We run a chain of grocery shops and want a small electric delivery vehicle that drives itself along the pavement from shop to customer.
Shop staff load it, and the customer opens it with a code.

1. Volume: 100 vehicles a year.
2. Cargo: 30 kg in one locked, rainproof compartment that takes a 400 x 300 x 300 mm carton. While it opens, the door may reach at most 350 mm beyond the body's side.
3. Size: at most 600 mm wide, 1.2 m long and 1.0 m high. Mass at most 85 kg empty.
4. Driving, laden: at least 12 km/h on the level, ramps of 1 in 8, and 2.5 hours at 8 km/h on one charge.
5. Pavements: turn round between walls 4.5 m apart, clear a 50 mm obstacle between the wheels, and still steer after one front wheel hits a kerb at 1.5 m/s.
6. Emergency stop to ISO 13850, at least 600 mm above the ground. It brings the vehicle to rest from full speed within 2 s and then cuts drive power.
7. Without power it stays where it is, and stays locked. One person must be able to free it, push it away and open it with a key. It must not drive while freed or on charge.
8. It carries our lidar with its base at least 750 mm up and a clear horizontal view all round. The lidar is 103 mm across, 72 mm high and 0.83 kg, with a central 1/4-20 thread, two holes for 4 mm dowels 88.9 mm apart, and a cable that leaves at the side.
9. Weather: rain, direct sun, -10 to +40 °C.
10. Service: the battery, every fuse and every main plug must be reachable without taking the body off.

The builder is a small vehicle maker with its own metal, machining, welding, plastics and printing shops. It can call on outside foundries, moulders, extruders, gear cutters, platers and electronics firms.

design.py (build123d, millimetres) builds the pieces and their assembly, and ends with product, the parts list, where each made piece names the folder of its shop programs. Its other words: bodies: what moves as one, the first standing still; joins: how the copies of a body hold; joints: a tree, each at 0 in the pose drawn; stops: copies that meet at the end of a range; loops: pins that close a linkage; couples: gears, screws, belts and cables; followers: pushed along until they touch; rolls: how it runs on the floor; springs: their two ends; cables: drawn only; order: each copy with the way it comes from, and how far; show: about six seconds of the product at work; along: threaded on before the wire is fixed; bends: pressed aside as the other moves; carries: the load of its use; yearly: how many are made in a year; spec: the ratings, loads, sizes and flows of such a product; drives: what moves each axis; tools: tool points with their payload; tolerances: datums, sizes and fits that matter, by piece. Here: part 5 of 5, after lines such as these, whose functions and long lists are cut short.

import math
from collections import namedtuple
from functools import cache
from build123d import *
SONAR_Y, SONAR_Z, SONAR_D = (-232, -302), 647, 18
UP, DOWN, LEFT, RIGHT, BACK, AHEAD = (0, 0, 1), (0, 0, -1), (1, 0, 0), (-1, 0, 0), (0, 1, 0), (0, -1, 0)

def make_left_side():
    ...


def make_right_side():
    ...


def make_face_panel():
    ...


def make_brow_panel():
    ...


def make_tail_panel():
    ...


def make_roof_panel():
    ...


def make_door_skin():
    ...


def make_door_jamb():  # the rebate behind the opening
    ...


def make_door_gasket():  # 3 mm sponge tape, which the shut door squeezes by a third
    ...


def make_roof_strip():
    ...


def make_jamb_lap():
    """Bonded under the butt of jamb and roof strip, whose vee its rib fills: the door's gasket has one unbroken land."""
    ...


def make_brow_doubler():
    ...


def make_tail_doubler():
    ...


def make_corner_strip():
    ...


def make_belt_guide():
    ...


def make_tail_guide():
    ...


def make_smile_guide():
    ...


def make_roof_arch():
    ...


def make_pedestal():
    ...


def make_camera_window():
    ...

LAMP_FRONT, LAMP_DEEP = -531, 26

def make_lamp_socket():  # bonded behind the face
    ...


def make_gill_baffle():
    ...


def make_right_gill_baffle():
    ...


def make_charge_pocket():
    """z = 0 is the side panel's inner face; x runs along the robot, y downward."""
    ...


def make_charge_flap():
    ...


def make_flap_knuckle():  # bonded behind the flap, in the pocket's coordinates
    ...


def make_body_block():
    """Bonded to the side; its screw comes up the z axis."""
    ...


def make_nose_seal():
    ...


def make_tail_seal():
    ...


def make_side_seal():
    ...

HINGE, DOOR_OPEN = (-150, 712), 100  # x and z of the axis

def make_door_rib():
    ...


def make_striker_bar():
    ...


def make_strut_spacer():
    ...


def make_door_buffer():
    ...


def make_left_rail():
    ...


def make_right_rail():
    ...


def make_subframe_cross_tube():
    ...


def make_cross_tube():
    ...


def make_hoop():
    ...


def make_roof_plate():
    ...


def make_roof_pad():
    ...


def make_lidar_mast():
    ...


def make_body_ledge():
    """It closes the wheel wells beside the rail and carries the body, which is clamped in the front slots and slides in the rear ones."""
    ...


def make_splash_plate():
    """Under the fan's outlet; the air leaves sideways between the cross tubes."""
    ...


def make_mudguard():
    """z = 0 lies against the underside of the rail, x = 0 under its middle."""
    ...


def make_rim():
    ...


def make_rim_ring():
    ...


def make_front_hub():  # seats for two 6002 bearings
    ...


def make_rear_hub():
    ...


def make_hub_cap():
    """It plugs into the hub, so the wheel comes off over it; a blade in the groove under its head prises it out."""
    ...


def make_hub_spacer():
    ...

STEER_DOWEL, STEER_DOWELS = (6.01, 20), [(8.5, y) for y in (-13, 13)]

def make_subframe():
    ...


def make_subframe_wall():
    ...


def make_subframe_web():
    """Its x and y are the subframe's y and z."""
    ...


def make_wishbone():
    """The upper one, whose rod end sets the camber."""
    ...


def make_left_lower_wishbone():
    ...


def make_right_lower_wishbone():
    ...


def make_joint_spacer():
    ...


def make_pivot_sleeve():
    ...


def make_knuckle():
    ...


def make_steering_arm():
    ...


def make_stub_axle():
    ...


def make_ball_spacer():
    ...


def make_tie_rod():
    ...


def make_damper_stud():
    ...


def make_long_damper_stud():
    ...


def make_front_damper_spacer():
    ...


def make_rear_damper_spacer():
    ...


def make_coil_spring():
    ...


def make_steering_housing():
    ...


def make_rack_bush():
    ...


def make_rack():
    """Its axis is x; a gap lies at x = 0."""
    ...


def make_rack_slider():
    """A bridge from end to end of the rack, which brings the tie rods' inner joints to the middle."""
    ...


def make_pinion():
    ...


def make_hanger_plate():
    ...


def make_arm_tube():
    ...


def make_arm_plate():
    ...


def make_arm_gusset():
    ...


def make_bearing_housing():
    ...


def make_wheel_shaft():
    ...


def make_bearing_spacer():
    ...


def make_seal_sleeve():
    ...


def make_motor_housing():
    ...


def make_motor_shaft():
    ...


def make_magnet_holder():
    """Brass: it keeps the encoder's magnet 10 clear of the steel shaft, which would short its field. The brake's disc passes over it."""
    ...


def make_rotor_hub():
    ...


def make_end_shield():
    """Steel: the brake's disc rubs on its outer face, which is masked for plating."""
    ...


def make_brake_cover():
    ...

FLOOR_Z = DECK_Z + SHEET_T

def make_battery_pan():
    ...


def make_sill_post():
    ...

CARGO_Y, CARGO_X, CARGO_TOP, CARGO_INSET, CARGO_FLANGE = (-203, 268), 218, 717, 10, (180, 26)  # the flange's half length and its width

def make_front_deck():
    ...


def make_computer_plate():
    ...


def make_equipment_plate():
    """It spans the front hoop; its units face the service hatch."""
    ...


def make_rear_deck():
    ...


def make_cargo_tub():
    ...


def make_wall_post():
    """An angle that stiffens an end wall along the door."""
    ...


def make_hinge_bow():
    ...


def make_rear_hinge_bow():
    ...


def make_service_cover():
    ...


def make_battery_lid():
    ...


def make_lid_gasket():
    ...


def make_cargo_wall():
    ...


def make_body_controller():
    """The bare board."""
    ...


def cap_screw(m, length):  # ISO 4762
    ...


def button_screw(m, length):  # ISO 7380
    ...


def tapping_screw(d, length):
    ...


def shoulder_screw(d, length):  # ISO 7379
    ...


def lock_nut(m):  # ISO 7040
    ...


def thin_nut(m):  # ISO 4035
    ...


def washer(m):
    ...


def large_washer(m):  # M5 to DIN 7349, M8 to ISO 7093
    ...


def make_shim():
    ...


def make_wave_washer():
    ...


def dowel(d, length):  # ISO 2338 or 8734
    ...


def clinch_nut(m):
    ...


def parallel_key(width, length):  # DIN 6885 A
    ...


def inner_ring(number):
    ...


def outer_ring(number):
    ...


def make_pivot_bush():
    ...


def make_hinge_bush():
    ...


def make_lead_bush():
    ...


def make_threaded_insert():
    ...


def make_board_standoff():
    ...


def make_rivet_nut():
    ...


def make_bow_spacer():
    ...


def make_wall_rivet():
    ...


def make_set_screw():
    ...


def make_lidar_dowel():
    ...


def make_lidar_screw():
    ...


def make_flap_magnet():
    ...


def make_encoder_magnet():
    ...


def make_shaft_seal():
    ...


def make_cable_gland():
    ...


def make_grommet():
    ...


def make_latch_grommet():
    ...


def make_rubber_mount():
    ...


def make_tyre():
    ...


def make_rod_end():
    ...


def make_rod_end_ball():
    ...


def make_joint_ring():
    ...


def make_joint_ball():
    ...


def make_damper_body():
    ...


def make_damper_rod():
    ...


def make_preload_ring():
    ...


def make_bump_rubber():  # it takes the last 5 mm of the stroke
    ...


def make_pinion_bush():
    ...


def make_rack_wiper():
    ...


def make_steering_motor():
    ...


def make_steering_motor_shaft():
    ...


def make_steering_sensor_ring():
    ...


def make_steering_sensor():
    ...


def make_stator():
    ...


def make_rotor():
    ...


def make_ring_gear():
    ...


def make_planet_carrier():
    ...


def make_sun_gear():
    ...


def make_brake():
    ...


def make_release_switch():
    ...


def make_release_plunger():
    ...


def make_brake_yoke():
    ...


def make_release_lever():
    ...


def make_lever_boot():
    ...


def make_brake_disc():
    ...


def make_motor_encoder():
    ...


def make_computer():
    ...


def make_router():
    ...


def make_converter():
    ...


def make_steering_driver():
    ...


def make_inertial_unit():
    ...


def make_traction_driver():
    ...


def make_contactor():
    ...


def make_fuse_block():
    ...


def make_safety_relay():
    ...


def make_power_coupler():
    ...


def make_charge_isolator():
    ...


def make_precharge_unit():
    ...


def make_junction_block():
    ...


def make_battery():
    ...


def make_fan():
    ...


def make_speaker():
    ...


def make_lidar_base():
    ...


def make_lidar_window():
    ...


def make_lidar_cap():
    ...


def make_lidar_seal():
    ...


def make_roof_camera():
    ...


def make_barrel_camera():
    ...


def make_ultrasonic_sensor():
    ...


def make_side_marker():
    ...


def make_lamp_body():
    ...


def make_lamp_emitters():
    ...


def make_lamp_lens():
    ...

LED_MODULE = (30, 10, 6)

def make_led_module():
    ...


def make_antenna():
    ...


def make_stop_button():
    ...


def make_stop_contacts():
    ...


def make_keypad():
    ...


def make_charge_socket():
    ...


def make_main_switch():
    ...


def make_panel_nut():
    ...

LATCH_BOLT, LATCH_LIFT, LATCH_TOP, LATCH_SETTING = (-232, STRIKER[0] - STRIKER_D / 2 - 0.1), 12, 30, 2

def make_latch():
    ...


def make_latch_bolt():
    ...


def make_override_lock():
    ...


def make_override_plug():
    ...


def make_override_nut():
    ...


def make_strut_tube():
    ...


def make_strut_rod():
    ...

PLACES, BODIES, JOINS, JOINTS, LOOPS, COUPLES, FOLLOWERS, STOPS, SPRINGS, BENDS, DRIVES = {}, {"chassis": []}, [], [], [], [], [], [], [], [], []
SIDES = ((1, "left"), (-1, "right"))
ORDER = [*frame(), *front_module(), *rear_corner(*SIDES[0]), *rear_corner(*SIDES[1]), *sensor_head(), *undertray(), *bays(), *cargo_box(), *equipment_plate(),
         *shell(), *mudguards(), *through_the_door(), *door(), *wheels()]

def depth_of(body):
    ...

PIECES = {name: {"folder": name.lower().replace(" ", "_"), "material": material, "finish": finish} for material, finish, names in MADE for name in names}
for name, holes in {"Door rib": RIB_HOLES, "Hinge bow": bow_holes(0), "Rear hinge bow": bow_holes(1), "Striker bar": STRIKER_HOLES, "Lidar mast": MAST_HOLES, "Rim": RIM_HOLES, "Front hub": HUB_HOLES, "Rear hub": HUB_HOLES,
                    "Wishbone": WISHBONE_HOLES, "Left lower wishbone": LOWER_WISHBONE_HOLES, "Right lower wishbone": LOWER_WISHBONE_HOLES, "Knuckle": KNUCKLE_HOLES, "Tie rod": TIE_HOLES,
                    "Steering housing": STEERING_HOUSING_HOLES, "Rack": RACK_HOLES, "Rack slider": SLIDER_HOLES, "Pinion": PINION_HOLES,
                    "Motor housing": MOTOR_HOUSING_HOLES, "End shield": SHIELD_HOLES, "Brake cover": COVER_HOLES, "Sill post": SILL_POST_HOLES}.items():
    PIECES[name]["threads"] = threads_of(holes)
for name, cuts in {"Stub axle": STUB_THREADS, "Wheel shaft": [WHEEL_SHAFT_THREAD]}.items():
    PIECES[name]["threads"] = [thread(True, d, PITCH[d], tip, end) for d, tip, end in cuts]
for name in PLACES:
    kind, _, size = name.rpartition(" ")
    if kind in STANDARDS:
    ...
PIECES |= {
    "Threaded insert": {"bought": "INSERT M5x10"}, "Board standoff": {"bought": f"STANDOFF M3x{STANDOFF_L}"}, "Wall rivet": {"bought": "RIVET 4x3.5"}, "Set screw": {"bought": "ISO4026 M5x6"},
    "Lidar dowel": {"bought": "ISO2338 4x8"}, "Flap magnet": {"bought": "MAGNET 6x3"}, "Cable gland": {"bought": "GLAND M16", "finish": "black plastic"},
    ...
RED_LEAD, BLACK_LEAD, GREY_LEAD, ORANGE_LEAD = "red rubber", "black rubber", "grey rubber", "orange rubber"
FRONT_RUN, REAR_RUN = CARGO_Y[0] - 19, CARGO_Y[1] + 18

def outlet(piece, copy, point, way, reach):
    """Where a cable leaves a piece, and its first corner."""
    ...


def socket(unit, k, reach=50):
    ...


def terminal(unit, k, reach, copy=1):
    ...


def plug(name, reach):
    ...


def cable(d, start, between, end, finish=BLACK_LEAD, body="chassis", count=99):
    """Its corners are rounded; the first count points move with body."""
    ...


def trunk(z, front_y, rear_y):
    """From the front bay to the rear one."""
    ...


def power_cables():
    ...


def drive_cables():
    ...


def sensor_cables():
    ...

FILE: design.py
def body_cables():
    face, tail = (lambda k, reach, copy=copy: terminal("Junction block", k, reach, copy) for copy in (1, 2))
    lamp = lambda copy: outlet("Lamp body", copy, (0, 0, -LAMP_DEEP), DOWN, 45)
    led = lambda copy, x=0, reach=22: outlet("LED module", copy, (x, 0, LED_MODULE[2]), UP, reach)
    marker = lambda copy: outlet("Side marker", copy, (0, 0, -15), DOWN, 9)
    sonar = lambda copy, reach=25: outlet("Ultrasonic sensor", copy, (0, 0, -20), DOWN, reach)
    side_sonars = [(s, y, z) for s, _ in SIDES for y, z in zip(SONAR_Y, (618, 625))]
    return [*(cable(3, sonar(k + 1, 14), [(s * 208, y, z), (s * 229, y - 35, z), (s * 229, -420, z)], face(3 - k, 40)) for k, (s, y, z) in enumerate(side_sonars)),
            cable(6, face(4, 50), [(66, -410, 408), (66, -335, 408), (62, -330, 450), (30, -240, 500), (-65, -240, 562)], plug("front", 60), GREY_LEAD),
            cable(4, face(5, 50), [], lamp(1)), cable(4, face(6, 40), [], lamp(2)),
            cable(3, face(7, 25), [(35, -490, 322)], outlet("LED module", 1, (8, -5, 3), AHEAD, 66)), cable(3, outlet("LED module", 1, (-8, -5, 3), AHEAD, 66), [(-50, -515, 340)], led(4, -8)), cable(3, led(4, 8), [], led(2, -8)),
            cable(3, plug("fan", 100), [(150, -265, 500)], outlet("Fan", 1, (10, 40, 12), BACK, 12)),
            cable(6, plug("rear", 90), [(-100, FRONT_RUN, 690), (228, FRONT_RUN, 672), (228, 420, 672)], tail(0, 40), GREY_LEAD),
            cable(4, tail(1, 30), [], outlet("Keypad", 1, (0, 0, 0), DOWN, 40)), cable(3, tail(2, 35), [], led(3)), cable(3, tail(3, 25), [(-80, 440, 420)], led(5)),
            cable(2.5, tail(4, 25), [(215, 432, 387), (226, 410, 345)], marker(1)), cable(2.5, tail(5, 15), [(25, 445, 402), (-215, 432, 402), (-226, 410, 345)], marker(2)),
            cable(3, tail(6, 25), [], sonar(5)), cable(3, tail(7, 38), [(-60, 426, 345)], sonar(6))]


def stop_cables():
    return [cable(4, outlet("Stop contacts", 1, (-6, 19, -30), BACK, 30), [(-60, 425, 540), (-90, 330, 500), (-50, 425, 400)], terminal("Safety relay", 0, 35)),
            cable(4, terminal("Safety relay", 1, 36), [(-6, 425, 366)], terminal("Traction driver", 2, 32), GREY_LEAD),
            cable(4, terminal("Safety relay", 2, 32), [(14, 422, 354), (97.5, 417, 340)], socket("Precharge unit", 0, 16)),
            cable(3, socket("Precharge unit", 1, 12), [(106, 405, 303), (106, 334, 303)], socket("Contactor", 0, 15)),
            cable(3, socket("Contactor", 1, 15), [(186, 334, 312), (186, 430, 322), (100, 432, 324)], terminal("Safety relay", 4, 14), GREY_LEAD),
            cable(4, plug("stop", 70), [(190, -245, 600), (190, -245, 390), *trunk(386, -240, 340), (90, 420, 400), (24, 426, 372)], terminal("Safety relay", 3, 28), GREY_LEAD)]


# Battery and phase leads are single cores; every other cable holds its return and its signals too. Plugs and cable ties are left off
# Nine leads with slack join the body to the chassis, plugged in at the service hatches: face and tail harness, two cameras, antenna, charging socket and its inhibit pole, main switch and stop button
# Rails
#   24 V: battery, 25.9 V, 60 A, 120 A for 10 s, over 10 mm2 leads to the fuse block; its plug, under the lid, isolates it
#     rated load 2 x 18 + 2.5 + 0.8 + 4 = 43 A; peak load 2 x 48 + 6 + 3.4 + 4 = 109 A for 2 s
#   charging: 10 A from the socket behind the flap, through the charge isolator, the power coupler and a 15 A fuse; the isolator blocks the way back, so the socket's contacts are dead
#     the charger's plug bridges the third pole to minus: on the body controller that holds the contactor's coil off, whatever the software does, and tells the computer
#   24 V drives: 80 A fuse and contactor; the precharge unit across its studs fills the drivers' capacitors (6.3 A at most, 0.1 s), and passes the coil's feed only within 2 V of the pack: 50 A at closing
#   24 V logic: 10 A fuse, power coupler, main switch, converter
#   12 V: converter, 15 A, to the computer (4 A), the router (0.7 A) and the body controller (3.3 A)
#   5 V: from the computer and the servo drivers, 0.2 A each, to the inertial unit, the encoders and the steering sensor
# CAN, ISO 11898-2: body controller, computer, steering driver, traction driver; 120 ohm at each end, on the controller's board and in the traction driver
# Stop circuit, category 1
#   both contacts of the stop button go to the safety relay. At once it opens the traction driver's quick-stop input: the motors brake at 2.3 m/s2 on the level and down to 1 m/s2 on a descent of 1 in 8, short of a skid, and the steering keeps working
#   after 2 s its delayed contacts open the contactor's coil and the brakes' feed, whatever driver and computer do; the body controller feeds and watches the relay
#   the contactor's mirror contact lies in the relay's feedback loop: a welded contactor is reported, and the relay does not reset
#   without power the levers behind the rear axle free the wheels, and the key under the sill opens the door
#   each lever opens its brake's release switch, and with it one of the traction driver's drive-inhibit inputs: the robot does not drive until both levers are back, nor with a broken lead
# Consumers
#   wheel motors (18 A, 48 A for 2 s), their brakes (1.7 A to open, 0.4 A to hold), release switches and encoders: traction driver, one orange hybrid cable a side, through the gland in the brake cover
#   steering motor (2.5 A, 6 A peak) and steering sensor: steering driver, two cables through the front deck's grommet; its feed, behind the contactor, also takes CAN on to the traction driver
#   latch (0.5 A) with its door switch, and fan: the body controller's plugs, a cable each; the controller bars the drive until the switch finds the door shut
#   lamps, light strips and side sonars: junction block behind the face; tail lights, markers, rear sonars and keypad: junction block behind the tail; a grey harness from each to the body controller
#   lidar, three cameras, inertial unit, speaker, router and CAN: the computer's sockets; antenna: the router
CABLES = [*power_cables(), *drive_cables(), *sensor_cables(), *body_cables(), *stop_cables()]


def copies(name, piece):
    return [place * piece for place in PLACES[name]]


if __name__ == "__main__":
    assembly = Compound(children=[
        *copies("Left rail", make_left_rail()),  # Left rail
        *copies("Right rail", make_right_rail()),  # Right rail
        *copies("Subframe cross tube", make_subframe_cross_tube()),  # Subframe cross tube
        *copies("Cross tube", make_cross_tube()),  # Cross tube
        *copies("Hanger plate", make_hanger_plate()),  # Hanger plate
        *copies("Body ledge", make_body_ledge()),  # Body ledge
        *copies("Hoop", make_hoop()),  # Hoop
        *copies("Roof plate", make_roof_plate()),  # Roof plate
        *copies("Roof pad", make_roof_pad()),  # Roof pad
        *copies("Rivet nut", make_rivet_nut()),  # Rivet nut
        *copies("Subframe", make_subframe()),  # Subframe
        *copies("Subframe wall", make_subframe_wall()),  # Subframe wall
        *copies("Subframe web", make_subframe_web()),  # Subframe web
        *copies("Clinch nut M6", clinch_nut(6)),  # Clinch nut M6
        *copies("Left lower wishbone", make_left_lower_wishbone()),  # Left lower wishbone
        *copies("Joint ring", make_joint_ring()),  # Joint ring
        *copies("Joint ball", make_joint_ball()),  # Joint ball
        *copies("Pivot bush", make_pivot_bush()),  # Pivot bush
        *copies("Pivot sleeve", make_pivot_sleeve()),  # Pivot sleeve
        *copies("Shim", make_shim()),  # Shim
        *copies("Wishbone", make_wishbone()),  # Wishbone
        *copies("Rod end", make_rod_end()),  # Rod end
        *copies("Rod end ball", make_rod_end_ball()),  # Rod end ball
        *copies("Thin nut M8", thin_nut(8)),  # Thin nut M8
        *copies("Cap screw M8x140", cap_screw(8, 140)),  # Cap screw M8x140
        *copies("Lock nut M8", lock_nut(8)),  # Lock nut M8
        *copies("Damper body", make_damper_body()),  # Damper body
        *copies("Damper rod", make_damper_rod()),  # Damper rod
        *copies("Coil spring", make_coil_spring()),  # Coil spring
        *copies("Bump rubber", make_bump_rubber()),  # Bump rubber
        *copies("Preload ring", make_preload_ring()),  # Preload ring
        *copies("Damper stud", make_damper_stud()),  # Damper stud
        *copies("Washer M8", washer(8)),  # Washer M8
        *copies("Cap screw M8x45", cap_screw(8, 45)),  # Cap screw M8x45
        *copies("Front damper spacer", make_front_damper_spacer()),  # Front damper spacer
        *copies("Knuckle", make_knuckle()),  # Knuckle
        *copies("Stub axle", make_stub_axle()),  # Stub axle
        *copies("Front hub", make_front_hub()),  # Front hub
        *copies("Bearing 6002 inner ring", inner_ring(6002)),  # Bearing 6002 inner ring
        *copies("Bearing 6002 outer ring", outer_ring(6002)),  # Bearing 6002 outer ring
        *copies("Hub spacer", make_hub_spacer()),  # Hub spacer
        *copies("Lock nut M12", lock_nut(12)),  # Lock nut M12
        *copies("Steering arm", make_steering_arm()),  # Steering arm
        *copies("Hardened dowel", dowel(*STEER_DOWEL)),  # Hardened dowel
        *copies("Button screw M6x16", button_screw(6, 16)),  # Button screw M6x16
        *copies("Joint spacer", make_joint_spacer()),  # Joint spacer
        *copies("Ball spacer", make_ball_spacer()),  # Ball spacer
        *copies("Large washer M8", large_washer(8)),  # Large washer M8
        *copies("Cap screw M8x40", cap_screw(8, 40)),  # Cap screw M8x40
        *copies("Cap screw M8x35", cap_screw(8, 35)),  # Cap screw M8x35
        *copies("Tie rod", make_tie_rod()),  # Tie rod
        *copies("Cap screw M8x25", cap_screw(8, 25)),  # Cap screw M8x25
        *copies("Right lower wishbone", make_right_lower_wishbone()),  # Right lower wishbone
        *copies("Steering housing", make_steering_housing()),  # Steering housing
        *copies("Rack", make_rack()),  # Rack
        *copies("Rack slider", make_rack_slider()),  # Rack slider
        *copies("Dowel 5x16", dowel(5, 16)),  # Dowel 5x16
        *copies("Pinion bush", make_pinion_bush()),  # Pinion bush
        *copies("Rack bush", make_rack_bush()),  # Rack bush
        *copies("Rack wiper", make_rack_wiper()),  # Rack wiper
        *copies("Cap screw M8x20", cap_screw(8, 20)),  # Cap screw M8x20
        *copies("Steering motor", make_steering_motor()),  # Steering motor
        *copies("Steering motor shaft", make_steering_motor_shaft()),  # Steering motor shaft
        *copies("Pinion", make_pinion()),  # Pinion
        *copies("Key 4x20", parallel_key(4, 20)),  # Key 4x20
        *copies("Steering sensor ring", make_steering_sensor_ring()),  # Steering sensor ring
        *copies("Set screw", make_set_screw()),  # Set screw
        *copies("Cap screw M5x16", cap_screw(5, 16)),  # Cap screw M5x16
        *copies("Steering sensor", make_steering_sensor()),  # Steering sensor
        *copies("Cap screw M6x80", cap_screw(6, 80)),  # Cap screw M6x80
        *copies("Washer M6", washer(6)),  # Washer M6
        *copies("Cap screw M6x12", cap_screw(6, 12)),  # Cap screw M6x12
        *copies("Motor housing", make_motor_housing()),  # Motor housing
        *copies("Motor shaft", make_motor_shaft()),  # Motor shaft
        *copies("Rotor hub", make_rotor_hub()),  # Rotor hub
        *copies("Stator", make_stator()),  # Stator
        *copies("Rotor", make_rotor()),  # Rotor
        *copies("Bearing 6001 inner ring", inner_ring(6001)),  # Bearing 6001 inner ring
        *copies("Bearing 6001 outer ring", outer_ring(6001)),  # Bearing 6001 outer ring
        *copies("End shield", make_end_shield()),  # End shield
        *copies("Brake", make_brake()),  # Brake
        *copies("Brake disc", make_brake_disc()),  # Brake disc
        *copies("Brake yoke", make_brake_yoke()),  # Brake yoke
        *copies("Release switch", make_release_switch()),  # Release switch
        *copies("Release plunger", make_release_plunger()),  # Release plunger
        *copies("Lead bush", make_lead_bush()),  # Lead bush
        *copies("Key 5x14", parallel_key(5, 14)),  # Key 5x14
        *copies("Wave washer", make_wave_washer()),  # Wave washer
        *copies("Key 3x10", parallel_key(3, 10)),  # Key 3x10
        *copies("Cap screw M4x40", cap_screw(4, 40)),  # Cap screw M4x40
        *copies("Magnet holder", make_magnet_holder()),  # Magnet holder
        *copies("Encoder magnet", make_encoder_magnet()),  # Encoder magnet
        *copies("Brake cover", make_brake_cover()),  # Brake cover
        *copies("Lever boot", make_lever_boot()),  # Lever boot
        *copies("Release lever", make_release_lever()),  # Release lever
        *copies("Motor encoder", make_motor_encoder()),  # Motor encoder
        *copies("Button screw M3x8", button_screw(3, 8)),  # Button screw M3x8
        *copies("Cable gland", make_cable_gland()),  # Cable gland
        *copies("Cap screw M4x35", cap_screw(4, 35)),  # Cap screw M4x35
        *copies("Key 3x8", parallel_key(3, 8)),  # Key 3x8
        *copies("Ring gear", make_ring_gear()),  # Ring gear
        *copies("Planet carrier", make_planet_carrier()),  # Planet carrier
        *copies("Sun gear", make_sun_gear()),  # Sun gear
        *copies("Bearing housing", make_bearing_housing()),  # Bearing housing
        *copies("Wheel shaft", make_wheel_shaft()),  # Wheel shaft
        *copies("Bearing 6004 inner ring", inner_ring(6004)),  # Bearing 6004 inner ring
        *copies("Bearing 6004 outer ring", outer_ring(6004)),  # Bearing 6004 outer ring
        *copies("Bearing spacer", make_bearing_spacer()),  # Bearing spacer
        *copies("Shaft seal", make_shaft_seal()),  # Shaft seal
        *copies("Seal sleeve", make_seal_sleeve()),  # Seal sleeve
        *copies("Key 5x25", parallel_key(5, 25)),  # Key 5x25
        *copies("Arm tube", make_arm_tube()),  # Arm tube
        *copies("Arm plate", make_arm_plate()),  # Arm plate
        *copies("Arm gusset", make_arm_gusset()),  # Arm gusset
        *copies("Cap screw M4x55", cap_screw(4, 55)),  # Cap screw M4x55
        *copies("Rear hub", make_rear_hub()),  # Rear hub
        *copies("Washer M12", washer(12)),  # Washer M12
        *copies("Long damper stud", make_long_damper_stud()),  # Long damper stud
        *copies("Cap screw M8x55", cap_screw(8, 55)),  # Cap screw M8x55
        *copies("Rear damper spacer", make_rear_damper_spacer()),  # Rear damper spacer
        *copies("Lidar mast", make_lidar_mast()),  # Lidar mast
        *copies("Lidar dowel", make_lidar_dowel()),  # Lidar dowel
        *copies("Lidar base", make_lidar_base()),  # Lidar base
        *copies("Lidar window", make_lidar_window()),  # Lidar window
        *copies("Lidar cap", make_lidar_cap()),  # Lidar cap
        *copies("Lidar screw", make_lidar_screw()),  # Lidar screw
        *copies("Roof camera", make_roof_camera()),  # Roof camera
        *copies("Cap screw M3x8", cap_screw(3, 8)),  # Cap screw M3x8
        *copies("Cap screw M4x10", cap_screw(4, 10)),  # Cap screw M4x10
        *copies("Battery pan", make_battery_pan()),  # Battery pan
        *copies("Override lock", make_override_lock()),  # Override lock
        *copies("Override plug", make_override_plug()),  # Override plug
        *copies("Clinch nut M5", clinch_nut(5)),  # Clinch nut M5
        *copies("Override nut", make_override_nut()),  # Override nut
        *copies("Sill post", make_sill_post()),  # Sill post
        *copies("Button screw M5x10", button_screw(5, 10)),  # Button screw M5x10
        *copies("Splash plate", make_splash_plate()),  # Splash plate
        *copies("Tapping screw 4.2x13", tapping_screw(4.2, 13)),  # Tapping screw 4.2x13
        *copies("Front deck", make_front_deck()),  # Front deck
        *copies("Computer plate", make_computer_plate()),  # Computer plate
        *copies("Clinch nut M4", clinch_nut(4)),  # Clinch nut M4
        *copies("Grommet", make_grommet()),  # Grommet
        *copies("Fan", make_fan()),  # Fan
        *copies("Cap screw M4x30", cap_screw(4, 30)),  # Cap screw M4x30
        *copies("Speaker", make_speaker()),  # Speaker
        *copies("Rubber mount", make_rubber_mount()),  # Rubber mount
        *copies("Button screw M6x8", button_screw(6, 8)),  # Button screw M6x8
        *copies("Computer", make_computer()),  # Computer
        *copies("Button screw M4x8", button_screw(4, 8)),  # Button screw M4x8
        *copies("Inertial unit", make_inertial_unit()),  # Inertial unit
        *copies("Rear deck", make_rear_deck()),  # Rear deck
        *copies("Traction driver", make_traction_driver()),  # Traction driver
        *copies("Contactor", make_contactor()),  # Contactor
        *copies("Fuse block", make_fuse_block()),  # Fuse block
        *copies("Safety relay", make_safety_relay()),  # Safety relay
        *copies("Precharge unit", make_precharge_unit()),  # Precharge unit
        *copies("Cargo tub", make_cargo_tub()),  # Cargo tub
        *copies("Latch", make_latch()),  # Latch
        *copies("Latch bolt", make_latch_bolt()),  # Latch bolt
        *copies("Cargo wall", make_cargo_wall()),  # Cargo wall
        *copies("Wall rivet", make_wall_rivet()),  # Wall rivet
        *copies("Wall post", make_wall_post()),  # Wall post
        *copies("Latch grommet", make_latch_grommet()),  # Latch grommet
        *copies("Lid gasket", make_lid_gasket()),  # Lid gasket
        *copies("Bow spacer", make_bow_spacer()),  # Bow spacer
        *copies("Hinge bow", make_hinge_bow()),  # Hinge bow
        *copies("Button screw M5x20", button_screw(5, 20)),  # Button screw M5x20
        *copies("Rear hinge bow", make_rear_hinge_bow()),  # Rear hinge bow
        *copies("Equipment plate", make_equipment_plate()),  # Equipment plate
        *copies("Board standoff", make_board_standoff()),  # Board standoff
        *copies("Body controller", make_body_controller()),  # Body controller
        *copies("Router", make_router()),  # Router
        *copies("Converter", make_converter()),  # Converter
        *copies("Steering driver", make_steering_driver()),  # Steering driver
        *copies("Power coupler", make_power_coupler()),  # Power coupler
        *copies("Charge isolator", make_charge_isolator()),  # Charge isolator
        *copies("Roof panel", make_roof_panel()),  # Roof panel
        *copies("Roof strip", make_roof_strip()),  # Roof strip
        *copies("Pedestal", make_pedestal()),  # Pedestal
        *copies("Threaded insert", make_threaded_insert()),  # Threaded insert
        *copies("Camera window", make_camera_window()),  # Camera window
        *copies("Lidar seal", make_lidar_seal()),  # Lidar seal
        *copies("Antenna", make_antenna()),  # Antenna
        *copies("Thin nut M12x1", thin_nut(12)),  # Thin nut M12x1
        *copies("Left side", make_left_side()),  # Left side
        *copies("Gill baffle", make_gill_baffle()),  # Gill baffle
        *copies("Ultrasonic sensor", make_ultrasonic_sensor()),  # Ultrasonic sensor
        *copies("Side marker", make_side_marker()),  # Side marker
        *copies("Right side", make_right_side()),  # Right side
        *copies("Right gill baffle", make_right_gill_baffle()),  # Right gill baffle
        *copies("Door jamb", make_door_jamb()),  # Door jamb
        *copies("Jamb lap", make_jamb_lap()),  # Jamb lap
        *copies("Charge pocket", make_charge_pocket()),  # Charge pocket
        *copies("Charge flap", make_charge_flap()),  # Charge flap
        *copies("Flap magnet", make_flap_magnet()),  # Flap magnet
        *copies("Charge socket", make_charge_socket()),  # Charge socket
        *copies("Main switch", make_main_switch()),  # Main switch
        *copies("Panel nut", make_panel_nut()),  # Panel nut
        *copies("Flap knuckle", make_flap_knuckle()),  # Flap knuckle
        *copies("Dowel 3x16", dowel(3, 16)),  # Dowel 3x16
        *copies("Brow doubler", make_brow_doubler()),  # Brow doubler
        *copies("Tail doubler", make_tail_doubler()),  # Tail doubler
        *copies("Face panel", make_face_panel()),  # Face panel
        *copies("Smile guide", make_smile_guide()),  # Smile guide
        *copies("LED module", make_led_module()),  # LED module
        *copies("Barrel camera", make_barrel_camera()),  # Barrel camera
        *copies("Junction block", make_junction_block()),  # Junction block
        *copies("Lamp socket", make_lamp_socket()),  # Lamp socket
        *copies("Lamp body", make_lamp_body()),  # Lamp body
        *copies("Lamp emitters", make_lamp_emitters()),  # Lamp emitters
        *copies("Lamp lens", make_lamp_lens()),  # Lamp lens
        *copies("Brow panel", make_brow_panel()),  # Brow panel
        *copies("Tail panel", make_tail_panel()),  # Tail panel
        *copies("Keypad", make_keypad()),  # Keypad
        *copies("Stop button", make_stop_button()),  # Stop button
        *copies("Stop contacts", make_stop_contacts()),  # Stop contacts
        *copies("Belt guide", make_belt_guide()),  # Belt guide
        *copies("Tail guide", make_tail_guide()),  # Tail guide
        *copies("Corner strip", make_corner_strip()),  # Corner strip
        *copies("Nose seal", make_nose_seal()),  # Nose seal
        *copies("Tail seal", make_tail_seal()),  # Tail seal
        *copies("Body block", make_body_block()),  # Body block
        *copies("Button screw M5x12", button_screw(5, 12)),  # Button screw M5x12
        *copies("Roof arch", make_roof_arch()),  # Roof arch
        *copies("Side seal", make_side_seal()),  # Side seal
        *copies("Large washer M5", large_washer(5)),  # Large washer M5
        *copies("Cap screw M5x12", cap_screw(5, 12)),  # Cap screw M5x12
        *copies("Shoulder screw 6x4", shoulder_screw(6, 4)),  # Shoulder screw 6x4
        *copies("Black screw M5x12", button_screw(5, 12)),  # Black screw M5x12
        *copies("Mudguard", make_mudguard()),  # Mudguard
        *copies("Battery", make_battery()),  # Battery
        *copies("Battery lid", make_battery_lid()),  # Battery lid
        *copies("Service cover", make_service_cover()),  # Service cover
        *copies("Button screw M4x6", button_screw(4, 6)),  # Button screw M4x6
        *copies("Door rib", make_door_rib()),  # Door rib
        *copies("Striker bar", make_striker_bar()),  # Striker bar
        *copies("Hinge bush", make_hinge_bush()),  # Hinge bush
        *copies("Shoulder screw 8x12", shoulder_screw(8, 12)),  # Shoulder screw 8x12
        *copies("Thin nut M6", thin_nut(6)),  # Thin nut M6
        *copies("Door buffer", make_door_buffer()),  # Door buffer
        *copies("Strut spacer", make_strut_spacer()),  # Strut spacer
        *copies("Strut tube", make_strut_tube()),  # Strut tube
        *copies("Strut rod", make_strut_rod()),  # Strut rod
        *copies("Shoulder screw 6x20", shoulder_screw(6, 20)),  # Shoulder screw 6x20
        *copies("Shoulder screw 6x8", shoulder_screw(6, 8)),  # Shoulder screw 6x8
        *copies("Thin nut M5", thin_nut(5)),  # Thin nut M5
        *copies("Door skin", make_door_skin()),  # Door skin
        *copies("Door gasket", make_door_gasket()),  # Door gasket
        *copies("Rim", make_rim()),  # Rim
        *copies("Tyre", make_tyre()),  # Tyre
        *copies("Rim ring", make_rim_ring()),  # Rim ring
        *copies("Button screw M4x12", button_screw(4, 12)),  # Button screw M4x12
        *copies("Hub cap", make_hub_cap()),  # Hub cap
    ])

product = {
    "name": "Delivery robot",
    "yearly": 100,
    "pieces": PIECES,
    "bodies": BODIES,
    "joins": JOINS,
    "joints": sorted(JOINTS, key=lambda j: depth_of(j["moves"])),
    "loops": LOOPS,
    "couples": COUPLES,
    "followers": FOLLOWERS,
    "stops": STOPS,
    "springs": SPRINGS,
    "bends": BENDS,
    "drives": DRIVES,  # the lidar's scan and the fan turn inside their bought units and have no joint
    "rolls": {"along": list(AHEAD), "wheels": [[f"{side} {end} wheel", f"Tyre-{2 * i + k + 1}"] for i, (_, side) in enumerate(SIDES) for k, end in enumerate(("front", "rear"))]},
    "tools": [{"on": "Cargo tub-1", "at": [0, sum(CARGO_Y) / 2, FLOOR_Z], "payload_kg": 30}],
    "carries": [{"on": ["Cargo tub-1", "Battery lid-1"], "newtons": 300}],
    "cables": CABLES,
    "order": ORDER,
    "show": [{"move": {"roll": 700}, "seconds": 1.5}, {"move": {"steering": 100}, "seconds": 0.6}, {"move": {"steering": -100}, "seconds": 0.9}, {"move": {"steering": 0}, "seconds": 0.5},
             {"light": True, "seconds": 0.3}, {"move": {"latch": LATCH_LIFT}, "seconds": 0.5}, {"move": {"door": DOOR_OPEN}, "seconds": 1.3}, {"move": {"door": 0}, "seconds": 0.9}, {"move": {"latch": 0}, "seconds": 0.2}],
    "tolerances": {"together": [["Knuckle", "Steering arm"]]},
    "spec": {"grams": 70000, "volts": 24, "watts": 970, "size": [540, 1049, 903]},
}
